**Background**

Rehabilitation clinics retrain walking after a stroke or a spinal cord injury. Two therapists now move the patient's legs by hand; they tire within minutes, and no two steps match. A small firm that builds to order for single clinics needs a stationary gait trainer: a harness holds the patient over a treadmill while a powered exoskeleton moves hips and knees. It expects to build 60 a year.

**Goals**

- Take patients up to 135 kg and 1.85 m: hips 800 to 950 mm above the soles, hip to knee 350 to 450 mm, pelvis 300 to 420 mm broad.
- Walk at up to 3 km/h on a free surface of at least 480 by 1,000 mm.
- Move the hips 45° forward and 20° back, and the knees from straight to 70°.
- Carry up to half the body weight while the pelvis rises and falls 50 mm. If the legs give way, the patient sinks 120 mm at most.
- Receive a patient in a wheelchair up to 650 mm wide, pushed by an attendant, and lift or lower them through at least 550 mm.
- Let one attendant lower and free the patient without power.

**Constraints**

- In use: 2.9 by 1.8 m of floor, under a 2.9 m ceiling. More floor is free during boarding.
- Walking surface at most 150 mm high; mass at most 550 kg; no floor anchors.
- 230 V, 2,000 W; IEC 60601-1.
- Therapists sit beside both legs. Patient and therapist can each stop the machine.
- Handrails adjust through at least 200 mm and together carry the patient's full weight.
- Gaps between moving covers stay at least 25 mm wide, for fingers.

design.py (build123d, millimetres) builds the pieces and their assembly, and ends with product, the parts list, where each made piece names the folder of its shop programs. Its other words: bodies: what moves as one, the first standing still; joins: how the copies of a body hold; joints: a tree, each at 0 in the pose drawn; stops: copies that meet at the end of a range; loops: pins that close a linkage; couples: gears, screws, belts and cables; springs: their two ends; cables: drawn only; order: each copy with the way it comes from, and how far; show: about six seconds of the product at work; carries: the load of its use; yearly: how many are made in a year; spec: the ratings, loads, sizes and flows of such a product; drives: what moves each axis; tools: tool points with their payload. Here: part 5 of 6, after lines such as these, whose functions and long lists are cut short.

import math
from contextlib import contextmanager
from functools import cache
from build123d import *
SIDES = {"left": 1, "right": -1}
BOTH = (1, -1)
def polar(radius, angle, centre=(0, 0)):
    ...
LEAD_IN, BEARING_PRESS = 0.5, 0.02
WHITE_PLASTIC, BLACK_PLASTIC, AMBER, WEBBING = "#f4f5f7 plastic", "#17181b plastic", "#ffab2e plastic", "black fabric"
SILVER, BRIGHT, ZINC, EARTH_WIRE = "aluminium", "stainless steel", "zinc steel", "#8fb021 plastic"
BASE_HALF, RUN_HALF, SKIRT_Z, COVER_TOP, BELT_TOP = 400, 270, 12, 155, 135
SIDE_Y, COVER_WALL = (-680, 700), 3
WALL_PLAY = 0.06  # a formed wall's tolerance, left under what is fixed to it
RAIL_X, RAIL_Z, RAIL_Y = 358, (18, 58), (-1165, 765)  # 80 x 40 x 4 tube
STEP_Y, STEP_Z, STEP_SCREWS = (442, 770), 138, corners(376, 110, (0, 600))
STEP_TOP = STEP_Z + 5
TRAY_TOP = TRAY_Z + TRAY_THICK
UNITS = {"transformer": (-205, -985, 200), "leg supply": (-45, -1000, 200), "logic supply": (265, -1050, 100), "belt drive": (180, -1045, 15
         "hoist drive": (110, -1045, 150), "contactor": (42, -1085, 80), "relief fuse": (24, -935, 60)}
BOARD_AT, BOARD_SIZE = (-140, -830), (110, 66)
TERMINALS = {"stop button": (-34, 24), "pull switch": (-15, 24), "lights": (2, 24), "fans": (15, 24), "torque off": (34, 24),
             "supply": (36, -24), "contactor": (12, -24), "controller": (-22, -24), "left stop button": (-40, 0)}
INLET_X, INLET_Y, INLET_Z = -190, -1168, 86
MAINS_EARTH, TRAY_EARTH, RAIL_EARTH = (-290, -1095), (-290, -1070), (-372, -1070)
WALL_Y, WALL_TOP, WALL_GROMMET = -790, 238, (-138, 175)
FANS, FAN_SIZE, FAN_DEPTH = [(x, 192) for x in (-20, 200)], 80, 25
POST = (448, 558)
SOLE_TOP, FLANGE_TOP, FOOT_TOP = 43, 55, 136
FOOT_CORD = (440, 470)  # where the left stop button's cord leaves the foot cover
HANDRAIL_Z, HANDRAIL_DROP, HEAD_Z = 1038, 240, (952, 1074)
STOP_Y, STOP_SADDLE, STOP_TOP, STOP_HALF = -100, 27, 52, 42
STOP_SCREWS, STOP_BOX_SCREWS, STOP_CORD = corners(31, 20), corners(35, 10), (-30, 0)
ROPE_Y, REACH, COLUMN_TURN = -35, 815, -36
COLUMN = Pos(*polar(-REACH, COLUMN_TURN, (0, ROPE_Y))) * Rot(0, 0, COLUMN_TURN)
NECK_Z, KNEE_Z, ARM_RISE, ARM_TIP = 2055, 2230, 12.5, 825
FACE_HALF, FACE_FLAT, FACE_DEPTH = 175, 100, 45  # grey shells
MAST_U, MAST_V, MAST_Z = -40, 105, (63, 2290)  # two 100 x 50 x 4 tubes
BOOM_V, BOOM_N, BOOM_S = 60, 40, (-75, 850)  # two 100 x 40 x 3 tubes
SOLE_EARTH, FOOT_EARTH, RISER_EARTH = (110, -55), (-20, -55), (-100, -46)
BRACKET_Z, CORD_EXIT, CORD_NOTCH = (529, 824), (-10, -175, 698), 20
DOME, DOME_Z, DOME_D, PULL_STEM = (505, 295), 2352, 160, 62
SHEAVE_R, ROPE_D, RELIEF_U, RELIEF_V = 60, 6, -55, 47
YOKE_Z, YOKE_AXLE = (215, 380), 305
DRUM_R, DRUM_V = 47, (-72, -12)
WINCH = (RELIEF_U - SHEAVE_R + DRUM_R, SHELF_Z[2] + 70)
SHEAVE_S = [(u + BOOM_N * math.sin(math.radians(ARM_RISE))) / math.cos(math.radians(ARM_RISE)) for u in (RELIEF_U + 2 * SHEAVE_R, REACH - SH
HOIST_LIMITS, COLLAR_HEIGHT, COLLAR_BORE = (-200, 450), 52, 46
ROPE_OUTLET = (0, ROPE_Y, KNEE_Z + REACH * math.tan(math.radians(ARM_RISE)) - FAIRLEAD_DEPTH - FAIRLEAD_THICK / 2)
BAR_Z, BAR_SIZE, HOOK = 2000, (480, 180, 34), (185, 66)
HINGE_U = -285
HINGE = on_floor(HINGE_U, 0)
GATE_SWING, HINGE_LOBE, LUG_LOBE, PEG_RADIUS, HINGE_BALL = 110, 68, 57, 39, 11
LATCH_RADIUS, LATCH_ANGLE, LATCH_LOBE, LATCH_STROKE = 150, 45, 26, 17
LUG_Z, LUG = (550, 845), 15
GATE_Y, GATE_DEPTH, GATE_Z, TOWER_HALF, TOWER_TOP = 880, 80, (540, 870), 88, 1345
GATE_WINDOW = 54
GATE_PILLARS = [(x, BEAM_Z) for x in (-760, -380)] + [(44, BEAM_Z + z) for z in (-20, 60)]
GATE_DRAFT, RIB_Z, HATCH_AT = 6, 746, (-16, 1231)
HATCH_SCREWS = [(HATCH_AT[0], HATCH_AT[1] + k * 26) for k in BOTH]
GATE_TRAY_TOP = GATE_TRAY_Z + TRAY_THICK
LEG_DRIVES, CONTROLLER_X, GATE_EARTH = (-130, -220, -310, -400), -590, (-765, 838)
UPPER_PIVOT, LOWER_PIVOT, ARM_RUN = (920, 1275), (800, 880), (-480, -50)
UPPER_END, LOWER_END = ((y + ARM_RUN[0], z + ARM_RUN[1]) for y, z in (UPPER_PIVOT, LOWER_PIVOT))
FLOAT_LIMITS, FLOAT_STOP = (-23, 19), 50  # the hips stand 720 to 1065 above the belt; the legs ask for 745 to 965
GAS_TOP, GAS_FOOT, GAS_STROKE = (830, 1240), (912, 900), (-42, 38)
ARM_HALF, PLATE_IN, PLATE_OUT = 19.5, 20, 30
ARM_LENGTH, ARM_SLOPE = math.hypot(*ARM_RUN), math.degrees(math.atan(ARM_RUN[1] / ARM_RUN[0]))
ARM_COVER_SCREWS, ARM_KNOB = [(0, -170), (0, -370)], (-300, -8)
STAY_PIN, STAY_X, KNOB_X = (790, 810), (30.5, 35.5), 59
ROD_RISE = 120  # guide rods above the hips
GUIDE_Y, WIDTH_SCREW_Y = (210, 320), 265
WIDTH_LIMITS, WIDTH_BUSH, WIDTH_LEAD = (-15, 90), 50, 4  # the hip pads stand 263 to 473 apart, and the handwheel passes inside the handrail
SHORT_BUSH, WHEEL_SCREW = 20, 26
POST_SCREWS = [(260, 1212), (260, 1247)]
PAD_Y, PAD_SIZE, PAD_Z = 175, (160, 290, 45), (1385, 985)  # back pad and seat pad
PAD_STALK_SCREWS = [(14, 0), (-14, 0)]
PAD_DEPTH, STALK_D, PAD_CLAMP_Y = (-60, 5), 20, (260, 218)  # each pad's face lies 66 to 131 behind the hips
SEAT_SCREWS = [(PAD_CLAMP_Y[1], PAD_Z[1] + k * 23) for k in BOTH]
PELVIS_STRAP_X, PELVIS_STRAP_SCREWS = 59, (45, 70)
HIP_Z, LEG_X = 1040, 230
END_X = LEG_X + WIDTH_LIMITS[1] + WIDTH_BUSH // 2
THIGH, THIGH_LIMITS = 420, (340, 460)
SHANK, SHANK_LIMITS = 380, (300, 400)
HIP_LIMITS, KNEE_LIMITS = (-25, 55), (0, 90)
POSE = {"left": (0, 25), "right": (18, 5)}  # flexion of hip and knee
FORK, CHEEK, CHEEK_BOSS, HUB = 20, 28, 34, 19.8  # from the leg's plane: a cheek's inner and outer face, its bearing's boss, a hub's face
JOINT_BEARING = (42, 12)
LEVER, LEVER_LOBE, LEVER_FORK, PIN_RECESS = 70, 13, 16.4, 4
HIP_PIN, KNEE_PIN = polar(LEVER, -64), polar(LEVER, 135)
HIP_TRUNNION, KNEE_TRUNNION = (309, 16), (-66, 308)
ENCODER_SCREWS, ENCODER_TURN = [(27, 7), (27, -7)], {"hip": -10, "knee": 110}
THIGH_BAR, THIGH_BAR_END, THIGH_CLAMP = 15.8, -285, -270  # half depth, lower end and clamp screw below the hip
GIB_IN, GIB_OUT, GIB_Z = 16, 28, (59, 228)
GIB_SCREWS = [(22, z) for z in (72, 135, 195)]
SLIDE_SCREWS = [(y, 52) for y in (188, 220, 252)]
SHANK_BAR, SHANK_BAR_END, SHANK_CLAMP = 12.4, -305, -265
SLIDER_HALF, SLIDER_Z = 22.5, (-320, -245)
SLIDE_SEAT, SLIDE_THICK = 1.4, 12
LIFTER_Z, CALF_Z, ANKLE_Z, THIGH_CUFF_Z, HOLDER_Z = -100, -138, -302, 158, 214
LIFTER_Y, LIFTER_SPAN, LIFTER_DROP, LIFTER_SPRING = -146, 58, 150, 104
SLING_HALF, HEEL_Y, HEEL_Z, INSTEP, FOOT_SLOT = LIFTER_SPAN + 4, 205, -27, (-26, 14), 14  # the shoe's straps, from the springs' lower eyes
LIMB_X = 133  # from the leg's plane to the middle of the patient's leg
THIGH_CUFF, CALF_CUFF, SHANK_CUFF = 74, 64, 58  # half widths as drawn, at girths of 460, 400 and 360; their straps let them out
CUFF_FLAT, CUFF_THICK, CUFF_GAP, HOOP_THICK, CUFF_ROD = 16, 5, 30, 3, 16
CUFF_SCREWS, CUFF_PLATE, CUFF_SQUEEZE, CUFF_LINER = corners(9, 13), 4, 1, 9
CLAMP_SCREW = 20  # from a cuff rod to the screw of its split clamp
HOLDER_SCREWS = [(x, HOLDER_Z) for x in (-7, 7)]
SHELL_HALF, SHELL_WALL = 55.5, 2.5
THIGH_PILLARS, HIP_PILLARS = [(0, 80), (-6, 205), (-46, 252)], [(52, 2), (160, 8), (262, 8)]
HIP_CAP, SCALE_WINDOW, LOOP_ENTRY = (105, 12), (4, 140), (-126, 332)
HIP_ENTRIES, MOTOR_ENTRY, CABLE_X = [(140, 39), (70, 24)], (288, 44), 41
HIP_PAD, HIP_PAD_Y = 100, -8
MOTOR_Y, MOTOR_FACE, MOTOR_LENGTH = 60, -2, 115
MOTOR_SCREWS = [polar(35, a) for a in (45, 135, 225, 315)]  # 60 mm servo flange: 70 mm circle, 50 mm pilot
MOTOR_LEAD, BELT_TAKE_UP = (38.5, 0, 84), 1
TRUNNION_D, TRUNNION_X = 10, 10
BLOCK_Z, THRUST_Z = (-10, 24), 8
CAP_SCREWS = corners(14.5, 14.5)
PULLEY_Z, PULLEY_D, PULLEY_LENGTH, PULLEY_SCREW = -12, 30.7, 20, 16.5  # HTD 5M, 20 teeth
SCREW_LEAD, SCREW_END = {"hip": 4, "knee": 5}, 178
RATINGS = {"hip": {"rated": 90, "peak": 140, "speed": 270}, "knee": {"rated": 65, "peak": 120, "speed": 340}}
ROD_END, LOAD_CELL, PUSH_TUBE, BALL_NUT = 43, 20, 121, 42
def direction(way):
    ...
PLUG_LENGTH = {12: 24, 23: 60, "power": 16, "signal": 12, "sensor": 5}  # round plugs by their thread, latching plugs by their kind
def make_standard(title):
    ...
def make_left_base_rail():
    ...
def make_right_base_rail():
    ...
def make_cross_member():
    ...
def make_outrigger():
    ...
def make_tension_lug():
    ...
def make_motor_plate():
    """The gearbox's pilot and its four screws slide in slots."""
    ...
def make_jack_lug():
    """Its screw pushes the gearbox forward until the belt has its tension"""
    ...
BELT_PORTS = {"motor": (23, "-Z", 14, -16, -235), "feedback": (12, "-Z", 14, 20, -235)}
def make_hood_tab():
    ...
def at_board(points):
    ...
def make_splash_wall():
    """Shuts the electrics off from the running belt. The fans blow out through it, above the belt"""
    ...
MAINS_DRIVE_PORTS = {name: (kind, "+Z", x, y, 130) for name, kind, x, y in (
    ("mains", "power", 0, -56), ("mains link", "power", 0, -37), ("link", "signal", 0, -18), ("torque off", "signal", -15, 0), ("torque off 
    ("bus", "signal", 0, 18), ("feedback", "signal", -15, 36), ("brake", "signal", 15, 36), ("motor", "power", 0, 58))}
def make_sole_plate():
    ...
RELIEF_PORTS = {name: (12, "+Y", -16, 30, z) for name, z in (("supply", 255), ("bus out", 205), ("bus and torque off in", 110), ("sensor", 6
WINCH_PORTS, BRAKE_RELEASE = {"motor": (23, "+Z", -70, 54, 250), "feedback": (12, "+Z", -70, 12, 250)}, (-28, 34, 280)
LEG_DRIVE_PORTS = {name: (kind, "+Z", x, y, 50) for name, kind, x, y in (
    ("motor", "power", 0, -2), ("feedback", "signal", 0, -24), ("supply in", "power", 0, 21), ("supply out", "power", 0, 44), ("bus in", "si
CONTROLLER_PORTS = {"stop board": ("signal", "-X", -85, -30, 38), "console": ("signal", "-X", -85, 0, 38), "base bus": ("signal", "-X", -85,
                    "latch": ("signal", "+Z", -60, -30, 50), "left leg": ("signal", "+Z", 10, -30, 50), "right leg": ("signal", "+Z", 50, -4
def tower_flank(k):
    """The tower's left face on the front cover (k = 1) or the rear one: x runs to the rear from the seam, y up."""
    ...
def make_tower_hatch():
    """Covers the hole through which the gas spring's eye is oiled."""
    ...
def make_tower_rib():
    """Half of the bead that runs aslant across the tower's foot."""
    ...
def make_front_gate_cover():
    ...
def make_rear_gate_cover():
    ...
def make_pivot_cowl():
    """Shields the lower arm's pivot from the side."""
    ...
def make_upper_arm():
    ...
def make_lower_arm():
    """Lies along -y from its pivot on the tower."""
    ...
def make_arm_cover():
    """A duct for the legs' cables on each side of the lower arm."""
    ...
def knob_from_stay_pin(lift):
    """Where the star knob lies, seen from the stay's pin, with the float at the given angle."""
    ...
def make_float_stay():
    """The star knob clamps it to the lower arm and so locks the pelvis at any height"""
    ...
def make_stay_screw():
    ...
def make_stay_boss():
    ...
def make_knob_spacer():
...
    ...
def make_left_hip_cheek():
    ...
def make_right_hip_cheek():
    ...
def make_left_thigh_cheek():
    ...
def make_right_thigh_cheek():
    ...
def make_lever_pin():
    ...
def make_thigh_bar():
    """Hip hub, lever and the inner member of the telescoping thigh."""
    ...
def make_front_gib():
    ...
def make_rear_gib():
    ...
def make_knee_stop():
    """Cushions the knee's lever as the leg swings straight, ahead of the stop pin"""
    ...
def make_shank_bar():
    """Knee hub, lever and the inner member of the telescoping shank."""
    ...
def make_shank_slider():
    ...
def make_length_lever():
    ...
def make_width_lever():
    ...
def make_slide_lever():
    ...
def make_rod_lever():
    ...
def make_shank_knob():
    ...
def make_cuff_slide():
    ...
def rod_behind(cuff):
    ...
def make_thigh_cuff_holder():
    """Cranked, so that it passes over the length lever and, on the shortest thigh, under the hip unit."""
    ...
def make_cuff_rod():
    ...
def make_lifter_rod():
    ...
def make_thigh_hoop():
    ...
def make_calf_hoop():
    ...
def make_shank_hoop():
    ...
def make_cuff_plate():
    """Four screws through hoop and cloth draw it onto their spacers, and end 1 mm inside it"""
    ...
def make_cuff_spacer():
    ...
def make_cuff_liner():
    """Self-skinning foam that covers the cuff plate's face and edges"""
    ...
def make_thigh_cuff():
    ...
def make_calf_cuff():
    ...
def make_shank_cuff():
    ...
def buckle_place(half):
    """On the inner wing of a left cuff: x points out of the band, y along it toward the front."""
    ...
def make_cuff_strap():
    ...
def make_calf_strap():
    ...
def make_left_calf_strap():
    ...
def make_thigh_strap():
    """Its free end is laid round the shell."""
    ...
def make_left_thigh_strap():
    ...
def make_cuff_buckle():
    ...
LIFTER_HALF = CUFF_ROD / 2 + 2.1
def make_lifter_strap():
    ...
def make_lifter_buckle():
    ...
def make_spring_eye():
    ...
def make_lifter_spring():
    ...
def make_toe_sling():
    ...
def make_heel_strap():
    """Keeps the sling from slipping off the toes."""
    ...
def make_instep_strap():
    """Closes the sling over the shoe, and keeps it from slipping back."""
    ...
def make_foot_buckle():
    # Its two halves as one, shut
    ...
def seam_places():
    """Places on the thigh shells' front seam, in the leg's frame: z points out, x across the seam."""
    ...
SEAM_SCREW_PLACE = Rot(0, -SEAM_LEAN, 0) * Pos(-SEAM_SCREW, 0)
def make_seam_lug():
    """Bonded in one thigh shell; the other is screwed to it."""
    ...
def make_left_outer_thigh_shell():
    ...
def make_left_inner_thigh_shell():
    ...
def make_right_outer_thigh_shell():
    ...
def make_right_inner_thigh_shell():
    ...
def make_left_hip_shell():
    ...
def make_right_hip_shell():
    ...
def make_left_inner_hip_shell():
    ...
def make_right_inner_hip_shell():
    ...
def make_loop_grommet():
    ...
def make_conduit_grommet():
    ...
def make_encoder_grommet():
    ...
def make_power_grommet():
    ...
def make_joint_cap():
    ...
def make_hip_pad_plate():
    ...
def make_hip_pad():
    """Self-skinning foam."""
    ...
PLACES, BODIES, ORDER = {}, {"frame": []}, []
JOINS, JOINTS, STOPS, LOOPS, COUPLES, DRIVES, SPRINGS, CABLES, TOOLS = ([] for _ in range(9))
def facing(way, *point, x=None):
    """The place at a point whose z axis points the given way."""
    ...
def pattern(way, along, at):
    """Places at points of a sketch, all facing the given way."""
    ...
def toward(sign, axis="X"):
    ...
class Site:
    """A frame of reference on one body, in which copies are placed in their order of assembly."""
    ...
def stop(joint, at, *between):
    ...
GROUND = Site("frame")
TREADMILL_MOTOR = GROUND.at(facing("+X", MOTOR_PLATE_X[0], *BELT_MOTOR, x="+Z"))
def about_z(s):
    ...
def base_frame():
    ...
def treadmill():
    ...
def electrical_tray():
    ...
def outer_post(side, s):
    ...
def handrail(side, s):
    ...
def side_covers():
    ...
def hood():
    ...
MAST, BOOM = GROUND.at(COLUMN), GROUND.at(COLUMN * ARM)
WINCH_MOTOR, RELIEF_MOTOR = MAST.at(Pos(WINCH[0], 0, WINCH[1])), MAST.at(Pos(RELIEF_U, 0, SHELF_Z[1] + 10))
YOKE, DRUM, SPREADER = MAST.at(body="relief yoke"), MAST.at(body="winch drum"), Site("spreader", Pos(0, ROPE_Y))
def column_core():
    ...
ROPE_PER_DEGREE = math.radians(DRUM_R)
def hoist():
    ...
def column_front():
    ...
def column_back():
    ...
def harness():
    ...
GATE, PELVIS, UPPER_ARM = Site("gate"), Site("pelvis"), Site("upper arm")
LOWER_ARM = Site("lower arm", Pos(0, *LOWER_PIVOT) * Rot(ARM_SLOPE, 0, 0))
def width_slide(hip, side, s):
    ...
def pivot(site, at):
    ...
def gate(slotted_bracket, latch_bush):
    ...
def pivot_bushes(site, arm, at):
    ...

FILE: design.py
def parallelogram(cheeks):
    with LOWER_ARM.aside("lower arm", "-Y"):
        arm = LOWER_ARM.put(make_lower_arm)
        pivot_bushes(LOWER_ARM, arm, [(0, 0), (-ARM_LENGTH, 0)])
    pivot(GATE, LOWER_PIVOT)
    peg = LOWER_ARM.fit("Dowel 16x60", "+X", -30, [polar(FLOAT_STOP, -ARM_SLOPE)], 80, press=arm)
    with UPPER_ARM.aside("upper arm"):
        arm = UPPER_ARM.put(make_upper_arm)
        pivot_bushes(UPPER_ARM, arm, [UPPER_PIVOT, UPPER_END])
    pivot(GATE, UPPER_PIVOT)
    cylinder = Site("float cylinder", facing(Vector(0, *GAS_TOP) - Vector(0, *GAS_FOOT), 0, *GAS_FOOT, x="+X"))
    piston = cylinder.at(body="float piston")
    cylinder.unit(make_float_cylinder, make_float_piston, piston.body, way="-Z", travel=170)
    GATE.fit("Dowel 10x60", "+X", -30, [GAS_FOOT], 80, press=cheeks)
    UPPER_ARM.fit("Dowel 10x36", "+X", -18, [GAS_TOP], press=arm)
    stay = Site("float stay", facing(knob_from_stay_pin(0), 0, *STAY_PIN, x="+X"))
    LOWER_ARM.fit(make_stay_boss, "+X", ARM_HALF, [ARM_KNOB])
    stay.put(make_float_stay, way="+X")
    GATE.fit(make_stay_screw, "+X", PLATE_OUT, [STAY_PIN])
    # The gas spring lifts the pelvis with 480 N at its lowest and 390 N at its highest, against 440 N of weight. The star knob is slackened for walking.
    GATE.joint("pelvis float", "hinge", LOWER_ARM, (0, *LOWER_PIVOT), "-X", FLOAT_LIMITS, holds_by=["Knob spacer-1", "Float stay-1"], after=LIFTED)
    GATE.joint("upper arm", "hinge", UPPER_ARM, (0, *UPPER_PIVOT), "-X")
    GATE.joint("float cylinder", "hinge", cylinder, (0, *GAS_FOOT), "+X")
    cylinder.joint("float piston", "slide", piston, (0, 0, 240), "+Z", GAS_STROKE)
    LOWER_ARM.joint("pelvis level", "hinge", PELVIS, (0, -ARM_LENGTH, 0), "+X")
    GATE.joint("float stay", "hinge", stay, (STAY_X[0], *STAY_PIN), "+X")
    LOOPS.append({"between": [stay.body, LOWER_ARM.body], "type": "slot", "at": LOWER_ARM.point(sum(STAY_X) / 2, *ARM_KNOB), "axis": [1, 0, 0], "along": stay.way("+Z")})
    LOOPS.append({"between": [UPPER_ARM.body, PELVIS.body], "at": [0, *UPPER_END], "axis": [1, 0, 0]})
    LOOPS.append({"between": [piston.body, UPPER_ARM.body], "at": [0, *GAS_TOP], "axis": [1, 0, 0]})
    for end in FLOAT_LIMITS:
        stop("pelvis float", end, peg, cheeks[0])


def support_pad(name, make_stalk, clamp_y, z):
    """A pad on a stalk that slides fore and aft, so that the patient's hips line up with the robot's."""
    pad = Site(name, facing("-Y", 0, PAD_Y, z, x="+X"))
    with pad.aside(name, travel=200):
        bar = pad.put(make_stalk, Rot(180, 0, 0))
        plate = pad.put(make_pad_plate, travel=50)
        pad.fit("Button screw M6x16", "+Z", 4, PAD_STALK_SCREWS)
        pad.put(make_back_pad, Pos(0, 0, 4), travel=20, glue=plate)
        for s in BOTH if make_stalk is make_seat_stalk else ():
            belt, screws = pad.at(Pos(s * PELVIS_STRAP_X, 0)), [(0, y) for y in PELVIS_STRAP_SCREWS]
            buckle = belt.put(make_pelvis_buckle, way="-Z")
            belt.put(make_pelvis_strap, way="threaded", clamp=buckle)
            belt.fit("End washer M5x20", "-Z", -2, screws)
            belt.fit("Button screw M5x8", "-Z", -4, screws)
    lever = PELVIS.put(make_length_lever, facing("+X", STALK_D / 2 - 3 + 25, clamp_y, z, x=(0, 0.2, -1)), way="+X")
    PELVIS.joint(f"{name} depth", "slide", pad, (0, clamp_y, z), "+Y", PAD_DEPTH, holds_by=[lever, bar], after={"gate latch": LATCH_STROKE, "gate": GATE_SWING})
    for end in PAD_DEPTH:
        stop(f"{name} depth", end, lever, bar)


def pelvis():
    """The frame behind the patient. One handwheel moves both legs along its guide rods."""
    z, legs = HIP_Z + ROD_RISE, {}
    guides, axis, wheel = [(y, z) for y in GUIDE_Y], [(WIDTH_SCREW_Y, z)], Site("width screw")
    with PELVIS.aside("pelvis", "-Y", 120):
        PELVIS.put(make_pelvis_plate, Pos(PLATE_IN + 5, 0))
        PELVIS.put(make_back_post, way="-X")
        PELVIS.put(make_seat_guide, way="-X")
        PELVIS.fit("Cap screw M8x25", "+X", PLATE_OUT, POST_SCREWS + SEAT_SCREWS)
        PELVIS.put(make_pelvis_plate, Pos(-PLATE_IN - 5, 0), way="-X")
        PELVIS.fit("Cap screw M8x25", "-X", -PLATE_OUT, POST_SCREWS + SEAT_SCREWS)
        for name, make, y, height in zip(("back pad", "seat pad"), (make_pad_stalk, make_seat_stalk), PAD_CLAMP_Y, PAD_Z):
            support_pad(name, make, y, height)
        rods = PELVIS.fit(make_width_rod, "+X", 0, guides, 400)
        spindle = wheel.put(make_width_screw, facing("+X", 0, *axis[0], x="+Z"), way="+X", travel=400)
        for side, s in SIDES.items():
            way = toward(s)
            for rod, at in zip(rods, guides):
                PELVIS.fit(make_rod_collar, way, s * PLATE_OUT, [at], 350, clamp=rod)
            collar = PELVIS.fit(make_rod_collar, way, s * (LEG_X + WIDTH_LIMITS[0] - WIDTH_BUSH / 2 - 15), guides[1:], 200, clamp=rods[1])
            with PELVIS.aside(f"{side} leg", way, 400):
                legs[side] = leg(side, s)
            hip, bush = legs[side]["hip"], legs[side]["bush"]
            nut = hip.put(make_width_nut, facing(way, s * FORK, WIDTH_SCREW_Y, ROD_RISE, x="+Y"), way=way)
            hip.fit("Button screw M4x12", way, s * (FORK + 2.5), [(WIDTH_SCREW_Y + k * 18, ROD_RISE) for k in BOTH], 120)
            with PELVIS.aside(f"{side} end plate", way, 80):
                plate = PELVIS.put(make_end_plate, Pos(s * (END_X + 5), 0, z))
                PELVIS.fit(make_end_bush, way, s * END_X, axis, press=plate)
            PELVIS.fit("Button screw M8x25", way, s * (END_X + 10), guides)
            lever = hip.put(make_width_lever, facing("-Y", 0, GUIDE_Y[0] - 12.5 - 25, ROD_RISE, x="+Z"), way="-Y", travel=30)  # it takes the play out of the slide
            PELVIS.joint(f"{side} hip width", "slide", hip, (s * LEG_X, *guides[0]), way, WIDTH_LIMITS, holds_by=[lever, rods[0]])
            COUPLES.append({"follows": f"{side} hip width", "drive": "hip width wheel", "ratio": -WIDTH_LEAD / 360, "between": [nut, spindle], "unit": True, "left": s < 0})
            stop(f"{side} hip width", WIDTH_LIMITS[0], bush, collar)
            stop(f"{side} hip width", WIDTH_LIMITS[1], bush, plate)
        wheel.put(make_handwheel, facing("+X", END_X + 11, *axis[0], x="+Z"), way="+X")
        wheel.fit("Set screw M5x8", "+Z", z + 12, [(END_X + 11 + WHEEL_SCREW, WIDTH_SCREW_Y)], 15)
        PELVIS.joint("hip width wheel", "hinge", wheel, (END_X + 5, *axis[0]), "+X", [-w * 360 / WIDTH_LEAD for w in WIDTH_LIMITS[::-1]])
    pivot(PELVIS, LOWER_END)
    pivot(PELVIS, UPPER_END)
    return legs

def carrier_covers():
    for k, make in ((-1, make_rear_gate_cover), (1, make_front_gate_cover)):
        way, face = toward(-k, "Y"), GATE_Y - k * (GATE_DEPTH - 2)
        GATE.fit("Pillar M5x25", way, GATE_Y - k * 50, GATE_PILLARS)
        cover = GATE.put(make, facing(way, 0, GATE_Y, 0, x=toward(k)), way=way, travel=620)
        GATE.fit("Button screw M5x12", way, face, GATE_PILLARS)
        flank = GATE.at(tower_flank(k))
        flank.put(make_tower_rib, Pos(0, RIB_Z) * about_z(k), glue=cover)
    flank.fit("Rivet nut M5x11", "+Z", LEAD_IN, HATCH_SCREWS, crimp=cover)
    flank.put(make_tower_hatch, Pos(0, 0, LEAD_IN))
    flank.fit("Button screw M5x12", "+Z", LEAD_IN + 1.5, HATCH_SCREWS)
    for s in BOTH:
        cowl = GATE.put(make_pivot_cowl, facing(toward(s), s * (GATE_WINDOW + 1), face, LOWER_PIVOT[1], x="-Y"), way=toward(s), glue=cover)
        GATE.fit(make_joint_cap, toward(s), s * (GATE_WINDOW + 21), [(face - 32, LOWER_PIVOT[1])], glue=cowl)
    LOWER_ARM.put(make_arm_cover, travel=100)
    LOWER_ARM.fit("Button screw M5x12", "+Z", 26, ARM_COVER_SCREWS)
    LOWER_ARM.fit(make_knob_spacer, "+X", STAY_X[1], [ARM_KNOB])
    LOWER_ARM.fit(make_star_knob, "+X", KNOB_X, [ARM_KNOB], 80)


def actuator(name, host, trunnion, link, pin, x, inward):
    """A servo, belt and ball screw, hung between trunnions on host and a lever's pin on link. Its lead leaves on the inward side."""
    joint = name.split()[-1]
    screw_and_nut = {"hip": (make_hip_ball_screw, make_hip_ball_nut), "knee": (make_knee_ball_screw, make_knee_ball_nut)}[joint]
    start, end = Vector(host.point(0, *trunnion)), Vector(link.point(0, *pin))
    case = Site(f"{name} actuator", Location(Plane(start, x_dir=(x, 0, 0), z_dir=end - start)))
    screw, rotor = case.at(body=f"{name} screw"), case.at(Pos(0, MOTOR_Y), f"{name} rotor")
    rod = case.at(Pos(0, 0, (end - start).length), f"{name} rod")
    tube_z, flipped = -ROD_END - LOAD_CELL - PUSH_TUBE, facing("-Z", 0, 0, PULLEY_Z, x="+X")
    with case.aside(f"{name} actuator", "-Z"):
        housing = case.put(make_screw_block)
        for s in BOTH:
            case.fit("Dowel 10x18", toward(s), s * TRUNNION_X, press=housing)
        outer, inner = case.unit(make_thrust_outer_ring, make_thrust_inner_ring, screw.body, Pos(0, 0, THRUST_Z))
        case.fit(make_bearing_cap, "+Z", BLOCK_Z[1])
        case.fit("Button screw M4x12", "+Z", BLOCK_Z[1] + 3, CAP_SCREWS)
        spindle, nut = screw.unit(*screw_and_nut, rod.body, shift=Pos(0, 0, (end - start).length + tube_z))
        screw.put(make_screw_spacer, Pos(0, 0, PULLEY_Z), way="-Z")
        flange = case.at(Pos(0, MOTOR_Y, MOTOR_FACE) * about_z(inward * x))
        motor = flange.unit(make_leg_motor, make_leg_rotor, rotor.body, shift=about_z(inward * x))
        case.put(make_nut_strip, *[Pos(along, MOTOR_Y, BLOCK_Z[0]) for along, _ in MOTOR_SCREWS[:2]], way="-Z")
        flange.fit("Cap screw M5x20", "+Z", 8, MOTOR_SCREWS, 140)
        pulleys = [screw.put(make_screw_pulley, flipped, way="-Z"), rotor.put(make_motor_pulley, flipped, way="-Z")]
        screw.fit("End washer M6x18", "-Z", PULLEY_Z - PULLEY_LENGTH)
        screw.fit("Button screw M6x12", "-Z", PULLEY_Z - PULLEY_LENGTH - 2, glue=spindle)  # threadlocker; the set screw on its flat carries the torque
        screw.fit("Set screw M4x6", "+X", 11.5, [(0, PULLEY_Z - PULLEY_SCREW)])
        rotor.fit("Set screw M4x6", "+X", 12.5, [(0, PULLEY_Z - PULLEY_SCREW)])
        belt = case.put(make_actuator_belt, way="wound")  # it slips over the motor's pulley, with the motor slid in
        rod.fit(make_push_tube, "+Z", tube_z, travel=150)
        rod.fit(make_load_cell, "+Z", -ROD_END - LOAD_CELL)
        rod.put(make_rod_end)
    JOINS.extend([[outer, housing, "press"], [inner, spindle, "press"]])
    host.joint(f"{name} trunnion", "hinge", case, (0, *trunnion), "+X", (-12, 12))
    nut_z = (end - start).length + tube_z
    case.joint(f"{name} stroke", "slide", rod, (0, 0, nut_z), "+Z", (round(BLOCK_Z[1] + 5 + BALL_NUT - nut_z), round(SCREW_END - nut_z)))
    case.joint(f"{name} screw", "hinge", screw, (0, 0, THRUST_Z + 8), "+Z")
    case.joint(f"{name} rotor", "hinge", rotor, (0, MOTOR_Y, 0), "+Z")
    LOOPS.append({"between": [rod.body, link.body], "at": link.point(0, *pin), "axis": [1, 0, 0]})
    COUPLES.append({"follows": f"{name} screw", "drive": f"{name} stroke", "ratio": -360 / SCREW_LEAD[joint], "between": [spindle, nut], "unit": True})
    COUPLES.append({"follows": f"{name} rotor", "drive": f"{name} screw", "between": pulleys[::-1], "belt": belt})
    DRIVES.append({"joint": name, "by": motor, **RATINGS[joint], "brake": False})
    link.fit(make_lever_pin, "+X", 0, [pin])
    link.fit("End washer M5x15", "-X", PIN_RECESS - HUB, [pin])
    link.fit("Button screw M5x10", "-X", PIN_RECESS - HUB - 2, [pin])
    return flange, rod


def fork_side(site, name, make, s, trunnion, link, axle):
    """A cheek with its bearing and bush, pressed onto the joint's shaft."""
    with site.aside(f"{name} cheek {toward(s)}", toward(s), 100):
        plate = site.put(make)
        outer, inner = site.unit(make_joint_outer_ring, make_joint_inner_ring, link.body, facing(toward(s), s * FORK, 0, 0), toward(-s))
        site.fit(make_trunnion_bush, toward(-s), s * CHEEK, [trunnion], press=plate)
    JOINS.extend([[outer, plate, "press"], [inner, axle, "press"]])
    return plate


def hub_shaft(link, bar, s, way):
    axle = link.fit(make_joint_shaft, toward(s), 0, press=bar)
    link.fit("Set screw M6x10", way, direction(way).Y * 22.02)
    link.fit(make_encoder_magnet, toward(s), s * (FORK + JOINT_BEARING[1] - 3), glue=axle)
    return axle


def joint_encoder(site, joint, s, *ports):
    face = site.at(encoder_place(joint, s))
    unit = face.put(make_joint_encoder)
    face.fit("Cap screw M3x8", "+Z", 2, ENCODER_SCREWS)
    face.plug(unit, ENCODER_PORTS, *ports)


def cuff(site, name, s, z, half, make_hoop, make_band, make_strap):
    """A hoop welded to its rod, with the padded band and its buckle, pushed into the split clamp from between the legs. Its strap closes it."""
    limb = site.at(Pos(-s * LIMB_X, 0, z))
    closure, inside = limb.at(Pos(0, 0, -7) * Rot(0, 90 - 90 * s, 0)), limb.path(("-Y", 30), ("+Z", 150))
    with site.aside(name, toward(-s), 90):
        rod = limb.fit(make_cuff_rod, toward(s), -s * CUFF_FLAT, [(rod_behind(half), 0)])
        limb.put(make_hoop, way="-Y", weld=rod)
        pad = limb.put(make_band, way="-Y")
        limb.put(make_cuff_spacer, *pattern("-Y", half, CUFF_SCREWS), way=inside)
        plate = limb.put(make_cuff_plate, Pos(0, half - CUFF_THICK + CUFF_SQUEEZE), way=inside)
        limb.fit("Button screw M4x10", "+Y", half + HOOP_THICK, CUFF_SCREWS)
        limb.put(make_cuff_liner, facing("-Y", 0, half - CUFF_THICK, 0, x="+X"), way=inside, glue=plate)
        buckle = closure.at(buckle_place(half)).put(make_cuff_buckle, way="+X", sew=pad)
    closure.put(make_strap, way="threaded", sew=pad, clamp=buckle)


def cuff_slide(site, s, face, y, z):
    """A slide clamped to the shank's outer face, with its eye at y. Gives the place of the eye's lever."""
    x, k = s * (face - SLIDE_SEAT + SLIDE_THICK / 2), math.copysign(1, y)
    site.put(make_cuff_slide, Pos(x, y, z) * Rot(0, 0, 90 - 90 * k), way=toward(s))
    site.put(make_slide_lever, facing(toward(s), x + s * SLIDE_THICK / 2, 0, z, x=(0, k, -0.5)), way=toward(s))
    return f"{make_cuff_slide.title}-{len(PLACES[make_cuff_slide.title])}", facing("-Z", x, y + k * CLAMP_SCREW, z - 15, x=toward(s))


def close_clamp(site, holder, place, rod=make_cuff_rod):
    site.put(make_rod_lever, place, way="-Z", travel=35)
    JOINS.append([holder, f"{rod.title}-{len(PLACES[rod.title])}", "clamp"])


def foot_lifter(side, shank, s):
    """Two straps and springs that hang a toe sling from a rod ahead of the shin. It is buckled over the instep and round the heel."""
    clamp = cuff_slide(shank, s, SHANK_BAR, LIFTER_Y, LIFTER_Z)
    shank.put(make_lifter_rod, facing(toward(s), -s * (LIMB_X + LIFTER_SPAN + 15.5), LIFTER_Y, LIFTER_Z), way=toward(-s), travel=300)
    close_clamp(shank, *clamp, make_lifter_rod)
    hip, knee = POSE[side]
    lifter = shank.at(Pos(-s * LIMB_X, LIFTER_Y, LIFTER_Z) * Rot(hip - knee, 0, 0), f"{side} foot lifter")
    y, hooked, eyes = LIFTER_HALF + 1, 1.92, []
    for x in (LIFTER_SPAN, -LIFTER_SPAN):
        strap = lifter.put(make_lifter_strap, Pos(x, 0, 0), way="wound")
        lifter.put(make_lifter_buckle, Pos(x, 0, 0), way="-Z", sew=strap)
        top = lifter.at(Pos(x, y, -LIFTER_DROP - hooked))
        low = top.at(Pos(0, 0, -LIFTER_SPRING) * facing("-Z", 0, 0, 0, x="+Y"))
        upper_eye = top.put(make_spring_eye, Pos(0, 0, hooked), way="-Z", sew=strap)
        with top.aside(f"{side} lifter spring {toward(x)}", top.path(("-Z", 400), turn=((0, 0, -10), "-X", 70))):
            spring = top.put(make_lifter_spring, linked=upper_eye)
            eyes.append(low.put(make_spring_eye, Pos(0, 0, hooked), way=low.path(("-Y", 20), ("+Z", 300), turn=((0, 0, -10), "+X", 70)), linked=spring))
    shoe = lifter.at(Pos(0, y, -LIFTER_DROP - LIFTER_SPRING - 2 * hooked))
    sling = shoe.put(make_toe_sling, way="-Z", sew=eyes)
    for make, place, end in ((make_heel_strap, Pos(0, 0, HEEL_Z) * Rot(min(knee - hip, 8), 0, 0), HEEL_Y), (make_instep_strap, Pos(0, INSTEP[0]) * Rot(90, 0, 0), INSTEP[1])):
        loop = shoe.at(place)
        buckle = loop.put(make_foot_buckle, Pos(0, end), way="+Z" if make is make_instep_strap else "-Z")
        for turn in (0, 180):
            loop.put(make, Rot(0, turn, 0), way="threaded", sew=sling, clamp=buckle)
    shank.joint(f"{side} ankle", "hinge", lifter, (-s * LIMB_X, LIFTER_Y, LIFTER_Z), "+X", slack=True)


def thigh_shell(thigh, side, make, k):
    """The shell on the side k. The first carries two lugs, and the second is screwed to them."""
    seams = [thigh.at(place) for place in seam_places()]
    if k > 0:
        with thigh.aside(f"{side} thigh shell", "+X", 150):
            shell = thigh.put(make, Location(Plane.YZ))
            for seam in seams:
                seam.put(make_seam_lug, way="-X", glue=shell)
    else:
        shell = thigh.put(make, Location(Plane.YZ), way="-X")
        for seam in seams:
            seam.at(SEAM_SCREW_PLACE).fit("Button screw M4x10", "+Z", 4 * WALL_PLAY)
    return shell


def leg(side, s):
    """Hip unit, thigh and shank with their two actuators, as they leave the bench."""
    hip_angle, knee_angle = POSE[side]
    hip = Site(f"{side} hip unit", Pos(s * LEG_X, 0, HIP_Z))
    upper = hip.at(Rot(-hip_angle, 0, 0), f"{side} upper thigh")
    thigh = upper.at(Pos(0, 0, -THIGH), f"{side} thigh")
    shank = thigh.at(Rot(knee_angle, 0, 0), f"{side} shank")
    slider = shank.at(body=f"{side} lower shank")
    hip.joint(f"{side} hip", "hinge", upper, (0, 0, 0), "-X", [a - hip_angle for a in HIP_LIMITS])
    thigh.joint(f"{side} knee", "hinge", shank, (0, 0, 0), "+X", [a - knee_angle for a in KNEE_LIMITS])

    thigh_bar = upper.put(make_thigh_bar)
    axle = hub_shaft(upper, thigh_bar, s, "-Y")
    hip_drive = actuator(f"{side} hip", hip, HIP_TRUNNION, upper, HIP_PIN, -1, -s)
    left = fork_side(hip, f"{side} hip", make_left_hip_cheek, 1, HIP_TRUNNION, upper, axle)
    bush = width_slide(hip, side, s)
    hip.fit("Cap screw M8x25", "+X", CHEEK, SLIDE_SCREWS)
    right = fork_side(hip, f"{side} hip", make_right_hip_cheek, -1, HIP_TRUNNION, upper, axle)
    hip.fit("Dowel 10x55", "+X", -27.5, HIP_STOP_PINS, 80, press=[left, right])
    hip.fit("Cap screw M8x25", "-X", -CHEEK, SLIDE_SCREWS)
    joint_encoder(hip, "hip", s)

    gib_screws = [(k * y, z) for y, z in GIB_SCREWS for k in BOTH]
    with thigh.aside(f"{side} knee unit", "-Z"):
        shank_bar = shank.put(make_shank_bar)
        axle = hub_shaft(shank, shank_bar, s, "+Y")
        knee_drive = actuator(f"{side} knee", thigh, KNEE_TRUNNION, shank, KNEE_PIN, 1, -s)
        left = fork_side(thigh, f"{side} knee", make_left_thigh_cheek, 1, KNEE_TRUNNION, shank, axle)
        front = thigh.put(make_front_gib, way="-X")
        thigh.put(make_knee_stop, way="-X", glue=front)
        with thigh.aside(f"{side} rear gib", "+Y"):
            rear = thigh.put(make_rear_gib)
            holder = thigh.put(make_thigh_cuff_holder, way="+Y")
            thigh.fit("Sunk screw M5x25", "-Y", GIB_IN, HOLDER_SCREWS)
        thigh.fit("Cap screw M5x16", "+X", CHEEK, gib_screws)
        right = fork_side(thigh, f"{side} knee", make_right_thigh_cheek, -1, KNEE_TRUNNION, shank, axle)
        thigh.fit("Dowel 10x55", "+X", -27.5, KNEE_STOP_PINS, 80, press=[left, right])
        thigh.fit("Cap screw M5x16", "-X", -CHEEK, gib_screws)
        joint_encoder(thigh, "knee", s, 0, s * 50)
    lever = upper.put(make_length_lever, facing("+Y", 0, GIB_OUT, THIGH_CLAMP, x=(s, 0, -0.6)), way=upper.path(("+Y", 14), ("-Z", 45), ("+Y", 150)))
    span = [length - THIGH for length in THIGH_LIMITS]
    upper.joint(f"{side} thigh length", "slide", thigh, (0, 0, THIGH_CLAMP), "-Z", span, holds_by=[lever, rear])
    for end in span:
        stop(f"{side} thigh length", end, lever, rear)

    ankle = slider.put(make_shank_slider, way="-Z")
    knob = slider.fit(make_shank_knob, toward(s), s * (SHANK_BAR - 3 + 16), [(0, SHANK_CLAMP)])
    span = [length - SHANK for length in SHANK_LIMITS]
    shank.joint(f"{side} shank length", "slide", slider, (0, 0, SHANK_CLAMP), "-Z", span, holds_by=[knob, shank_bar])
    for end in span:
        stop(f"{side} shank length", end, knob, shank_bar)
    TOOLS.append({"on": ankle, "at": slider.point(-s * LIMB_X, 0, ANKLE_Z), "payload_kg": 8})  # shank and foot of a 135 kg patient
    TOOLS.append({"on": holder, "at": thigh.point(-s * LIMB_X, 0, HOLDER_Z), "payload_kg": 13.5})  # the same patient's thigh

    thigh_shells = {"left": (make_left_outer_thigh_shell, make_left_inner_thigh_shell), "right": (make_right_inner_thigh_shell, make_right_outer_thigh_shell)}
    hip_shells = {"left": (make_left_hip_shell, make_left_inner_hip_shell), "right": (make_right_inner_hip_shell, make_right_hip_shell)}
    for k, make_thigh_shell, make_hip_shell in zip(BOTH, thigh_shells[side], hip_shells[side]):
        way, crown = toward(k), k * (SHELL_HALF + WALL_PLAY)
        thigh.fit("Pillar M4x25", way, k * CHEEK, THIGH_PILLARS)
        shell = thigh_shell(thigh, side, make_thigh_shell, k)
        thigh.fit("Button screw M4x8", way, crown, THIGH_PILLARS)
        thigh.fit(make_joint_cap, way, crown, glue=shell)
        thigh.put(make_loop_grommet if k == s else make_conduit_grommet, Location(Plane.YZ) * Pos(*LOOP_ENTRY, k * CABLE_X), way=way, glue=shell)
        hip.fit("Pillar M4x25", way, k * CHEEK, HIP_PILLARS)
        shell = hip.put(make_hip_shell, Location(Plane.YZ), way=way)
        grommets = [Pos(0, y, z) * about_z(k) for y, z in (HIP_ENTRIES if k == s else [MOTOR_ENTRY])]
        if k == s:
            hip.put(make_encoder_grommet, *grommets, way=way, glue=shell)
            hip.fit("Button screw M4x8", way, crown, HIP_PILLARS)
            hip.fit(make_joint_cap, way, crown, [HIP_CAP], glue=shell)
        else:
            hip.put(make_power_grommet, grommets[0], way=way, glue=shell)
            plate = hip.put(make_hip_pad_plate, Location(Plane.YZ.offset(crown + k * 1.5)), way=way)
            hip.fit("Button screw M4x12", way, crown + k * 3, HIP_PILLARS[:2])
            hip.fit("Button screw M4x8", way, crown, HIP_PILLARS[2:])
            hip.fit(make_hip_pad, way, crown + k * 3, [(HIP_PAD_Y, 0)], glue=plate)

    thigh_strap, calf_strap = {"left": (make_left_thigh_strap, make_left_calf_strap), "right": (make_thigh_strap, make_calf_strap)}[side]
    cuff(thigh, f"{side} thigh cuff", s, THIGH_CUFF_Z, THIGH_CUFF, make_thigh_hoop, make_thigh_cuff, thigh_strap)
    close_clamp(thigh, holder, facing("-Z", 0, rod_behind(THIGH_CUFF) + CLAMP_SCREW, THIGH_CUFF_Z - 15, x=toward(s)))
    for site, name, face, z, half, *makes in ((shank, "calf", SHANK_BAR, CALF_Z, CALF_CUFF, make_calf_hoop, make_calf_cuff, calf_strap),
                                              (slider, "ankle", SLIDER_HALF, ANKLE_Z, SHANK_CUFF, make_shank_hoop, make_shank_cuff, make_cuff_strap)):
        clamp = cuff_slide(site, s, face, rod_behind(half), z)
        cuff(site, f"{side} {name} cuff", s, z, half, *makes)
        close_clamp(site, *clamp)
    foot_lifter(side, shank, s)
    return {"hip": hip, "thigh": thigh, "bush": bush, "hip drive": hip_drive, "knee drive": knee_drive}


# ---------------------------------------------------------------- Rope and cables

def cable(d, *runs, finish="black rubber", bend=4):
    """A cable along runs of corners, each run on one site: (site, corner, corner, ...). The corners are rounded to bend diameters."""
    spots = [(site.body, Vector(site.point(*p))) for site, *points in runs for p in points]
    spans = [b - a for (_, a), (_, b) in zip(spots, spots[1:])]
    wanted = [0] + [bend * d * math.tan(math.radians(a.get_angle(b)) / 2) for a, b in zip(spans, spans[1:])] + [0]
    room = [min(1, span.length / (a + b + 1e-6)) for span, a, b in zip(spans, wanted, wanted[1:])]
    through = []
    for k, (body, spot) in enumerate(spots):
        into, away = spans[max(k - 1, 0)].normalized(), spans[min(k, len(spans) - 1)].normalized()
        back = wanted[k] * min(room[max(k - 1, 0):k + 1])
        for at, heading in ((spot - into * back, into), (spot + away * back, away)):
            if not through or (at - Vector(through[-1][1])).length > 1:
                through.append([body, [round(v, 2) for v in at], [round(v, 4) for v in heading]])
    CABLES.append({"d": d, "finish": finish, "through": through})


def to_plug(site, port, straight):
    """The last run of a cable, straight into the plug in a port."""
    kind, way, *at = port
    return site, *(tuple(Vector(at) + direction(way) * (PLUG_LENGTH[kind] + gap)) for gap in (straight, 0))


def from_plug(site, port, straight):
    return site, *to_plug(site, port, straight)[:0:-1]


def rope():
    """From the drum down round the moving sheave, up over the arm's two sheaves and down to the spreader bar."""
    def round_sheave(site, centre, turn, *angles):
        at = lambda u, z: (u, 0, z)
        return [[site.body, site.point(*at(*polar(SHEAVE_R, a, centre))), site.way(at(*polar(turn, a + 90)))] for a in angles]

    down, (knee, tip) = [0, 0, -1], ((s, BOOM_N) for s in SHEAVE_S)
    reeving = [[MAST.body, MAST.point(WINCH[0] - DRUM_R, -26, WINCH[1]), down], *round_sheave(YOKE, (RELIEF_U, YOKE_AXLE), 1, 180, 225, 270, 315, 360),
               *round_sheave(BOOM, knee, -1, 180 - ARM_RISE, 135 - ARM_RISE / 2, 90), *round_sheave(BOOM, tip, -1, 90, 45 - ARM_RISE / 2, -ARM_RISE)]
    fall = [[GROUND.body, list(ROPE_OUTLET), down], [SPREADER.body, SPREADER.point(0, 0, BAR_Z + BAR_SIZE[2] + 45), down]]
    CABLES.append({"d": ROPE_D, "finish": BRIGHT, "through": reeving + fall})
    cable(3, (MAST, (*DOME, DOME_Z + 6 - PULL_STEM), (*DOME, DOME_Z - 420)), finish=WHITE_PLASTIC)
    # The Bowden cable by which that cord lifts the winch's brake
    u, v, z = BRAKE_RELEASE
    cable(5, (MAST, (DOME[0] - 15, DOME[1] - 25, DOME_Z + 11), (DOME[0] - 15, 147, DOME_Z + 11)), (BOOM, (400, 147, 36), (60, 147, 0)),
          (MAST, (40, 68, 2203), (-130, 68, 2140), (-130, 50, 2030)), (WINCH_MOTOR, (u, v, z + 60), (u, v, z)))


def on_unit(name, x, y, z):
    return UNITS[name][0] + x, UNITS[name][1] + y, TRAY_TOP + z


def from_board(terminal, height):
    x, y = at_board([TERMINALS[terminal]])[0]
    return (x, y, TRAY_TOP + 11.6), (x, y, height)


def on_drive(name, port, d=6):
    """The site and port of a mains drive, and the straight length that a lead of this size needs above its plug."""
    return GROUND.at(Pos(*on_unit(name, 0, 0, 0))), MAINS_DRIVE_PORTS[port], 3 * d


def riser(lane, z):
    row, outer = divmod(lane, 2)
    return -137 - 13 * outer, 12 * row - 24, z


def trunk(lane, start):
    """From a run on the tray, under the right side cover and the plinth, to the foot of a riser in the column's back."""
    row, outer = divmod(lane, 2)
    x, z, (_, y, height) = -375 - 13 * outer, 66 + 11 * row, start[0].point(*start[-1])
    u, v = riser(lane, 0)[:2]
    entry = COLUMN.position.Y + (x - COLUMN.position.X) * math.tan(math.radians(COLUMN_TURN)) + v / math.cos(math.radians(COLUMN_TURN))
    return start, (GROUND, (x + 25, y, height), (x, -760, (z + min(height, 180)) / 2), (x, -680, z), (x, entry, z)), (MAST, (120, v, 104 - 13 * outer), (u, v, 104 - 13 * outer))


def lug(at, z, *steps):
    return [(at[0] + x, at[1], z + 2.6) for x in steps]


def tray_wiring():
    inlet = lambda x, y, z: (INLET_X - 20 + x, INLET_Y + 55 + y, INLET_Z + z)
    cable(8, (GROUND, inlet(5, 0, 0), on_unit("transformer", 0, -100, 24)))
    cable(3, (GROUND, inlet(-18, 0, -6), inlet(-18, 18, -6), *lug(MAINS_EARTH, TRAY_TOP, 32, 20)), finish=EARTH_WIRE)
    cable(3, (GROUND, *lug(TRAY_EARTH, TRAY_TOP, -20, -28), *lug(RAIL_EARTH, RAIL_Z[1], 28, 20)), finish=EARTH_WIRE)
    cable(3, (MAST, *lug(SOLE_EARTH, SOLE_TOP, -20, -32), *lug(FOOT_EARTH, MAST_Z[0], 68, 20)), finish=EARTH_WIRE)
    cable(8, (GROUND, *(on_unit("transformer", 0, -70, z) for z in (90, 125)), *(on_unit("contactor", -10, -10, z) for z in (125, 90))))
    cable(6, (GROUND, *(on_unit("transformer", 40, 30, z) for z in (90, 118)), *(on_unit("logic supply", 0, y, z) for y, z in ((95, 118), (30, 118), (30, 40)))))
    cable(6, (GROUND, *(on_unit("contactor", -10, y, 30) for y in (40, 85)), on_unit("leg supply", 52.5, 0, 30)))
    cable(7, (GROUND, *(on_unit("contactor", 10, -16, z) for z in (90, 167))), to_plug(*on_drive("hoist drive", "mains", 7)))
    for port in ("mains link", "link"):
        cable(6, from_plug(*on_drive("hoist drive", port)), to_plug(*on_drive("belt drive", port)))
    for d, port in ((9, "motor"), (6, "feedback")):
        start, end = from_plug(*on_drive("belt drive", port, d)), to_plug(TREADMILL_MOTOR, BELT_PORTS[port], 3 * d + 1)
        (x0, y0, height), (x, y, _) = start[0].point(*start[-1]), TREADMILL_MOTOR.point(*end[1])
        cable(d, start, (GROUND, (x0 - 35, y0 + 25, height), (x, y, height)), end)
    cable(4, (GROUND, *from_board("supply", 94), (40, -850, 94), (40, -948, 94), *(on_unit("logic supply", 0, y, 25) for y in (102, 50))))
    cable(4, (GROUND, *from_board("contactor", 168), *(on_unit("contactor", 0, 25, z) for z in (106, 90))))
    cable(5, (GROUND, *from_board("torque off", 205), on_unit("hoist drive", -60, 0, 156)), to_plug(*on_drive("hoist drive", "torque off", 5)))
    cable(5, from_plug(*on_drive("hoist drive", "torque off link", 5)), to_plug(*on_drive("belt drive", "torque off", 5)))
    cable(3, from_plug(*on_drive("hoist drive", "motor", 4)), to_plug(*on_drive("hoist drive", "brake", 5)))  # the brake's pair leaves the winch's lead
    cable(7, (GROUND, *(on_unit("leg supply", 20, 45, z) for z in (60, 84)), *(on_unit("relief fuse", 0, -20, z) for z in (84, 60))))
    for s in BOTH:
        x, z, (hole, height) = s * (RUN_HALF - 1.5), STEP_TOP + 4, WALL_GROMMET
        cable(3, (GROUND, *from_board("lights", height), (hole + s * 1.5, -755, height), (x, -740, 170), (x, -705, z), (x, SIDE_Y[0] + 1, z)))
    cable(3, (GROUND, (RUN_HALF - 3, STEP_Y[0] - 2, STEP_TOP + 3), (RUN_HALF - 8, STEP_Y[0] - 2, STEP_TOP)))
    for x, z in FANS:
        cable(3, (GROUND, *from_board("fans", 130), (-100, WALL_Y - 6, 130), (x, WALL_Y - 6, 130), (x, WALL_Y - 6, z - FAN_SIZE / 2)))


def on_gate(x):
    return GATE.at(Pos(x, GATE_Y, GATE_TRAY_TOP))


def over_hinge(v, z):
    """Out of the column's back, in a slack loop round the hinge's axis, and into the gate at z above its tray."""
    return ((MAST, (HINGE_U, v, 775), (HINGE_U - 15, v + 15, 628 + z)),
            (GATE, (HINGE[0], 760, 628 + z), (HINGE[0], 816, GATE_TRAY_TOP + z), (-815, 816, GATE_TRAY_TOP + z)))


RELIEF_BEND = 21
RELIEF_LEADS_V = RELIEF_PORTS["supply"][3] + PLUG_LENGTH[12] + RELIEF_BEND


def relief_socket_z(port):
    return RELIEF_MOTOR.point(*RELIEF_PORTS[port][2:])[2]


def to_relief(port):
    return to_plug(RELIEF_MOTOR, RELIEF_PORTS[port], RELIEF_BEND)


def round_guard(lane, port):
    """Out of a riser, behind its neighbours and round the rope guard's edge, to a plug of the relief cylinder."""
    u, v, z = riser(lane, relief_socket_z(port))
    return (MAST, (u, v, z - 170), (u - 50, v + 6, z - 70), (u - 50, v + 6, z), (u - 50, RELIEF_LEADS_V, z)), to_relief(port)

def column_wiring():
    controller = lambda port: to_plug(on_gate(CONTROLLER_X), CONTROLLER_PORTS[port], 24)
    board = lambda terminal, height: (GROUND, *from_board(terminal, height))
    supply = GROUND, *(on_unit("leg supply", 0, 85, z) for z in (60, 130))
    for d, lane, port, v in ((9, 8, "motor", 54), (6, 6, "feedback", 12)):
        cable(d, *trunk(lane, from_plug(*on_drive("hoist drive", port, d))), (MAST, riser(lane, 1250), (-204, v, 1550), (-204, v, 1900 + PLUG_LENGTH[WINCH_PORTS[port][0]])),
              to_plug(WINCH_MOTOR, WINCH_PORTS[port], 30))
    fuse = GROUND, *(on_unit("relief fuse", 0, 20, z) for z in (60, 105))
    cable(7, *trunk(4, fuse), *round_guard(4, "supply"))
    cable(5, *trunk(2, from_plug(*on_drive("hoist drive", "bus", 5))), *round_guard(2, "bus out"))
    cable(4, (MAST, (RELIEF_U - 30, 22, 188), (-104, 22, 188), (-104, 47, 195), (-104, 47, 880), (-104, RELIEF_LEADS_V, 950), (-104, RELIEF_LEADS_V, relief_socket_z("sensor"))),
          to_relief("sensor"))
    cable(4, *trunk(0, board("lights", 150)), (MAST, riser(0, 1000), (-165, -24, 1040), (-165, -24, 2120), (-40, -28, 2200)),
          (BOOM, (100, -28, 10), (320, -28, 10), (320, -28, 9 - FACE_DEPTH)))
    cable(5, *trunk(9, board("pull switch", 138)), (MAST, riser(9, 1000), (-175, 75, 1200), (-175, 75, 1990), (-175, 60, 2120), (40, 60, 2195)),
          (BOOM, (60, 135, 0), (400, 135, 45)), (MAST, (DOME[0] + 15, 135, DOME_Z + 11), (DOME[0] + 15, DOME[1] - 25, DOME_Z + 11)))
    u, v, z = CORD_EXIT
    button = Site("right handrail", Pos(-POST[0], STOP_Y, HANDRAIL_Z))
    cable(6, *trunk(1, board("stop button", 128)), (MAST, riser(1, z), (-104, -137, z), (u, -145, z), (u, v + 10, z), (u, -235, z), (70, -262, 690), (330, -290, 760)),
          (button, (*STOP_CORD, -130), (*STOP_CORD, STOP_SADDLE + 3)), finish=WHITE_PLASTIC, bend=7)
    # The left button's cord: under the right side cover and the rear step, out of the left post's foot cover, up the post and along the rail
    x, y = FOOT_CORD
    cable(6, board("left stop button", 160), (GROUND, (-365, BOARD_AT[1], 160), (-390, -680, 121), (-390, 690, 121), (390, 690, 121), (390, y, 66), (x, y, 66), (x, y, 200),
                                              (478, 526, 260), (478, 526, 640)),
          (Site("left handrail", Pos(POST[0], 0, HANDRAIL_Z)), (25, 430, -24), (25, 40, -24), (-STOP_CORD[0], STOP_Y, -125), (-STOP_CORD[0], STOP_Y, STOP_SADDLE + 3)), finish=WHITE_PLASTIC)
    (x, y), z = polar(LATCH_RADIUS, LATCH_ANGLE, HINGE), LUG_Z[1] + 2 * LUG
    cable(3, (GATE, (x, y + 13.5, z), (x, y + 65, z), (x, y + 65, 815), (x - 70, y + 65, 815), (x - 70, 816, 815), (x + 40, 816, 815)), controller("latch"))
    console = GROUND, (INLET_X + 32, INLET_Y + 28, INLET_Z), *((INLET_X + 32, INLET_Y + 65, z) for z in (INLET_Z, 165))
    cable(10, *trunk(3, supply), (MAST, riser(3, 775)), *over_hinge(-12, 16), (on_gate(LEG_DRIVES[-1]), (-66, -64, 16), (-66, 21, 16), (-66, 21, 96)),
          to_plug(on_gate(LEG_DRIVES[-1]), LEG_DRIVE_PORTS["supply in"], 30))
    cable(7, *trunk(5, board("controller", 185)), (MAST, riser(5, 775)), *over_hinge(0, 28), controller("stop board"))
    cable(6, *trunk(7, console), (MAST, riser(7, 775)), *over_hinge(12, 38), controller("console"))
    port = "bus and torque off in"
    cable(5, from_plug(RELIEF_MOTOR, RELIEF_PORTS[port], RELIEF_BEND), (MAST, (-140, RELIEF_LEADS_V, relief_socket_z(port)), (-140, 36, 920), (-140, 36, 775)),
          *over_hinge(30, 47), controller("base bus"))
    cable(4, (MAST, *lug(RISER_EARTH, MAST_Z[0], -20, -34), (-134, -46, 400), (-134, -34, 500), (-134, -34, 600), (-134, -48, 620), (-134, -48, 670), (-134, -34, 700), (-134, -34, 775)),
          *over_hinge(-34, 6), (GATE, *lug(GATE_EARTH, GATE_TRAY_TOP, -30, -20)), finish=EARTH_WIRE)
    for a, b in zip(LEG_DRIVES, LEG_DRIVES[1:]):
        for d, port in ((10, "supply"), (5, "bus")):
            cable(d, from_plug(on_gate(b), LEG_DRIVE_PORTS[f"{port} out"], 3 * d), to_plug(on_gate(a), LEG_DRIVE_PORTS[f"{port} in"], 3 * d))
    cable(5, from_plug(on_gate(LEG_DRIVES[-1]), LEG_DRIVE_PORTS["bus in"], 15), to_plug(on_gate(CONTROLLER_X), CONTROLLER_PORTS["drive bus"], 15))


def leg_wiring(side, s, hip, thigh, hip_drive, knee_drive):
    def along_arm(x, port, y, z, level, riser_y):
        """From a plug on the gate's tray, past both pivots of the lower arm, and up the pelvis plate."""
        lane, start = s * 45, from_plug(on_gate(x), port, z - GATE_TRAY_TOP - port[-1] - PLUG_LENGTH[port[0]])
        spread = [(x + port[2] + 75, y, z), (lane - 44, y, z)] if x != LEG_DRIVES[0] else []
        return (start, (GATE, *spread, (lane, y, z), (lane, LOWER_PIVOT[0], LOWER_PIVOT[1] + level)),
                (LOWER_ARM, (lane, -100, level), (lane, -350, level)), (PELVIS, (lane, riser_y, LOWER_END[1] + level - 8)))

    def encoder(site, joint, angle, straight):
        return site.at(encoder_place(joint, s)), ENCODER_PORTS[s * angle], straight

    hip_lead, knee_lead = ((motor, (*MOTOR_LEAD[:2], MOTOR_LEAD[2] - 42), MOTOR_LEAD) for motor, _ in (hip_drive, knee_drive))
    (rear, _), (middle, _), (front, _), x, (entry, _) = MOTOR_ENTRY, *HIP_ENTRIES, s * CABLE_X, LOOP_ENTRY
    knee_x, hip_x = LEG_DRIVES[s > 0::2]
    cable(14, *along_arm(knee_x, LEG_DRIVE_PORTS["motor"], 886 + 8 * s, 838, 12, 250), (PELVIS, (s * 45, 250, 1125)),
          (hip, (-s * 36, 250, 97), (-s * 36, 60, 97), (-x, -130, 110)), (thigh, (-x, entry - 16, 430), (-x, entry, 368), (-x, entry, 353), (-x, entry, 305)), knee_lead, bend=6)
    cable(9, *along_arm(hip_x, LEG_DRIVE_PORTS["motor"], 858 + 6 * s, 823, -25, 270), (PELVIS, (s * 45, 270, 1000), (s * 55, rear, 1100), (s * 55, rear, 1230)),
          (hip, (-x, rear, 190), (-x, rear, 66), (-x, rear, 20)), hip_lead)
    for drive in (knee_x, hip_x):  # the encoder's pair leaves the hybrid lead for a plug of its own
        cable(3, from_plug(on_gate(drive), LEG_DRIVE_PORTS["motor"], 10), to_plug(on_gate(drive), LEG_DRIVE_PORTS["feedback"], 14))
    cable(6, *along_arm(CONTROLLER_X, CONTROLLER_PORTS[f"{side} leg"], 838 + 5 * s, 817, -36, 258), (PELVIS, (s * 60, 258, 900), (s * 70, rear, 1100), (s * 70, rear, 1260)),
          (hip, (-x, 200, 190), (x, middle, 165), (x, middle, 30), (x, 70, -12)), to_plug(*encoder(hip, "hip", 0, 10)))
    cable(6, from_plug(*encoder(hip, "hip", 50, 18)), (hip, (x, front, 24), (x, front, 46), (x, front, 66), (x, front, 100), (x, -70, 80)),
          (thigh, (x, entry, 390), (x, entry, 300), (x, -70, 230), (x, -30, 100)), to_plug(*encoder(thigh, "knee", 0, 20)), bend=8)
    cell = -ROD_END - LOAD_CELL / 2
    # Each load cell's lead has a slack loop beside the cheek, for full extension
    cable(3, (hip_drive[1], (-s * 9, -9, cell), (-s * 20, -20, cell)), (hip, (s * 35, 62, -42), (s * 35, 130, -52), (s * 35, 130, -28), (s * 37, 44, -28)),
          to_plug(*encoder(hip, "hip", -50, 12)))
    cable(3, (knee_drive[1], (s * 13, 0, cell), (s * 35, 0, cell)), (thigh, (s * 34, -60, 10), (s * 34, -105, 12), (s * 40, -105, 38)),
          to_plug(*encoder(thigh, "knee", 50, 20)))


def wiring(legs):
    rope()
    tray_wiring()
    column_wiring()
    for side, s in SIDES.items():
        leg_wiring(side, s, *(legs[side][part] for part in ("hip", "thigh", "hip drive", "knee drive")))


LIFTED = {"winch": HOIST_LIMITS[0] / ROPE_PER_DEGREE, **{f"{side} {joint}": value for side in SIDES for joint, value in (
    ("thigh length", THIGH_LIMITS[0] - THIGH), ("shank length", SHANK_LIMITS[0] - SHANK), ("hip", 25 - POSE[side][0]), ("knee", -POSE[side][1]))}}
# The gate opens with the pelvis locked at its highest, the left rail down, and the legs drawn together and folded back.
# Without power they fold by hand, and the pelvis straps, buckled round the thigh cuffs' rods, hold them so.
PARKED = {"gate latch": LATCH_STROKE, "winch": LIFTED["winch"], "pelvis float": FLOAT_LIMITS[1], "left handrail": -HANDRAIL_DROP, "hip width wheel": -WIDTH_LIMITS[0] * 360 / WIDTH_LEAD,
          **{f"{side} hip": HIP_LIMITS[0] - POSE[side][0] for side in SIDES}}


def assemble():
    base_frame()
    treadmill()
    electrical_tray()
    side_covers()
    hood()
    for side, s in SIDES.items():
        outer_post(side, s)
    gate_stops = column_core()
    hoist()
    column_front()
    column_back()
    gate(*gate_stops)
    legs = pelvis()
    harness()
    for side, s in SIDES.items():
        handrail(side, s)
    wiring(legs)


# One stride: flexion of hip and knee from heel strike on, at even steps
STRIDE = [(28, 4), (18, 16), (2, 8), (-14, 8), (-8, 42), (16, 64), (30, 38), (30, 10)]


def show():
    steps = [{"light": True, "move": {"winch": -70, "relief": 90, "relief yoke": 25, "pelvis float": 7}, "seconds": 1}]
    for k in range(2 * len(STRIDE)):
        move = {"front roller": 150 * (k + 1), "pelvis float": 6 + 1.5 * math.sin(k * math.pi / 2), "winch": -60 - 14 * math.sin(k * math.pi / 2)}
        for side, phase in (("right", 0), ("left", len(STRIDE) // 2)):
            for joint, angle, drawn in zip(("hip", "knee"), STRIDE[(k + phase) % len(STRIDE)], POSE[side]):
                move[f"{side} {joint}"] = angle - drawn
        move["knee sheave"] = move["tip sheave"] = -move["winch"] * DRUM_R / SHEAVE_R
        steps.append({"move": move, "seconds": 0.32, "steady": True})
    return steps


if __name__ == "__main__":
    assemble()
    assembly = Compound(children=[
        *[place * make_left_base_rail() for place in PLACES["Left base rail"]],  # Left base rail
        *[place * make_cross_member() for place in PLACES["Cross member"]],  # Cross member
        *[place * make_right_base_rail() for place in PLACES["Right base rail"]],  # Right base rail
        *[place * make_outrigger() for place in PLACES["Outrigger"]],  # Outrigger
        *[place * make_sole_plate() for place in PLACES["Sole plate"]],  # Sole plate
        *[place * make_motor_plate() for place in PLACES["Motor plate"]],  # Motor plate
        *[place * make_jack_lug() for place in PLACES["Jack lug"]],  # Jack lug
        *[place * make_splash_wall() for place in PLACES["Splash wall"]],  # Splash wall
        *[place * make_tension_lug() for place in PLACES["Tension lug"]],  # Tension lug
        *[place * make_hood_tab() for place in PLACES["Hood tab"]],  # Hood tab
        *[place * make_standard("Rivet nut M10x18") for place in PLACES["Rivet nut M10x18"]],  # Rivet nut M10x18
        *[place * make_standard("Rivet nut M8x15") for place in PLACES["Rivet nut M8x15"]],  # Rivet nut M8x15
        *[place * make_standard("Rivet nut M6x12") for place in PLACES["Rivet nut M6x12"]],  # Rivet nut M6x12
        *[place * make_standard("Rivet nut M5x11") for place in PLACES["Rivet nut M5x11"]],  # Rivet nut M5x11
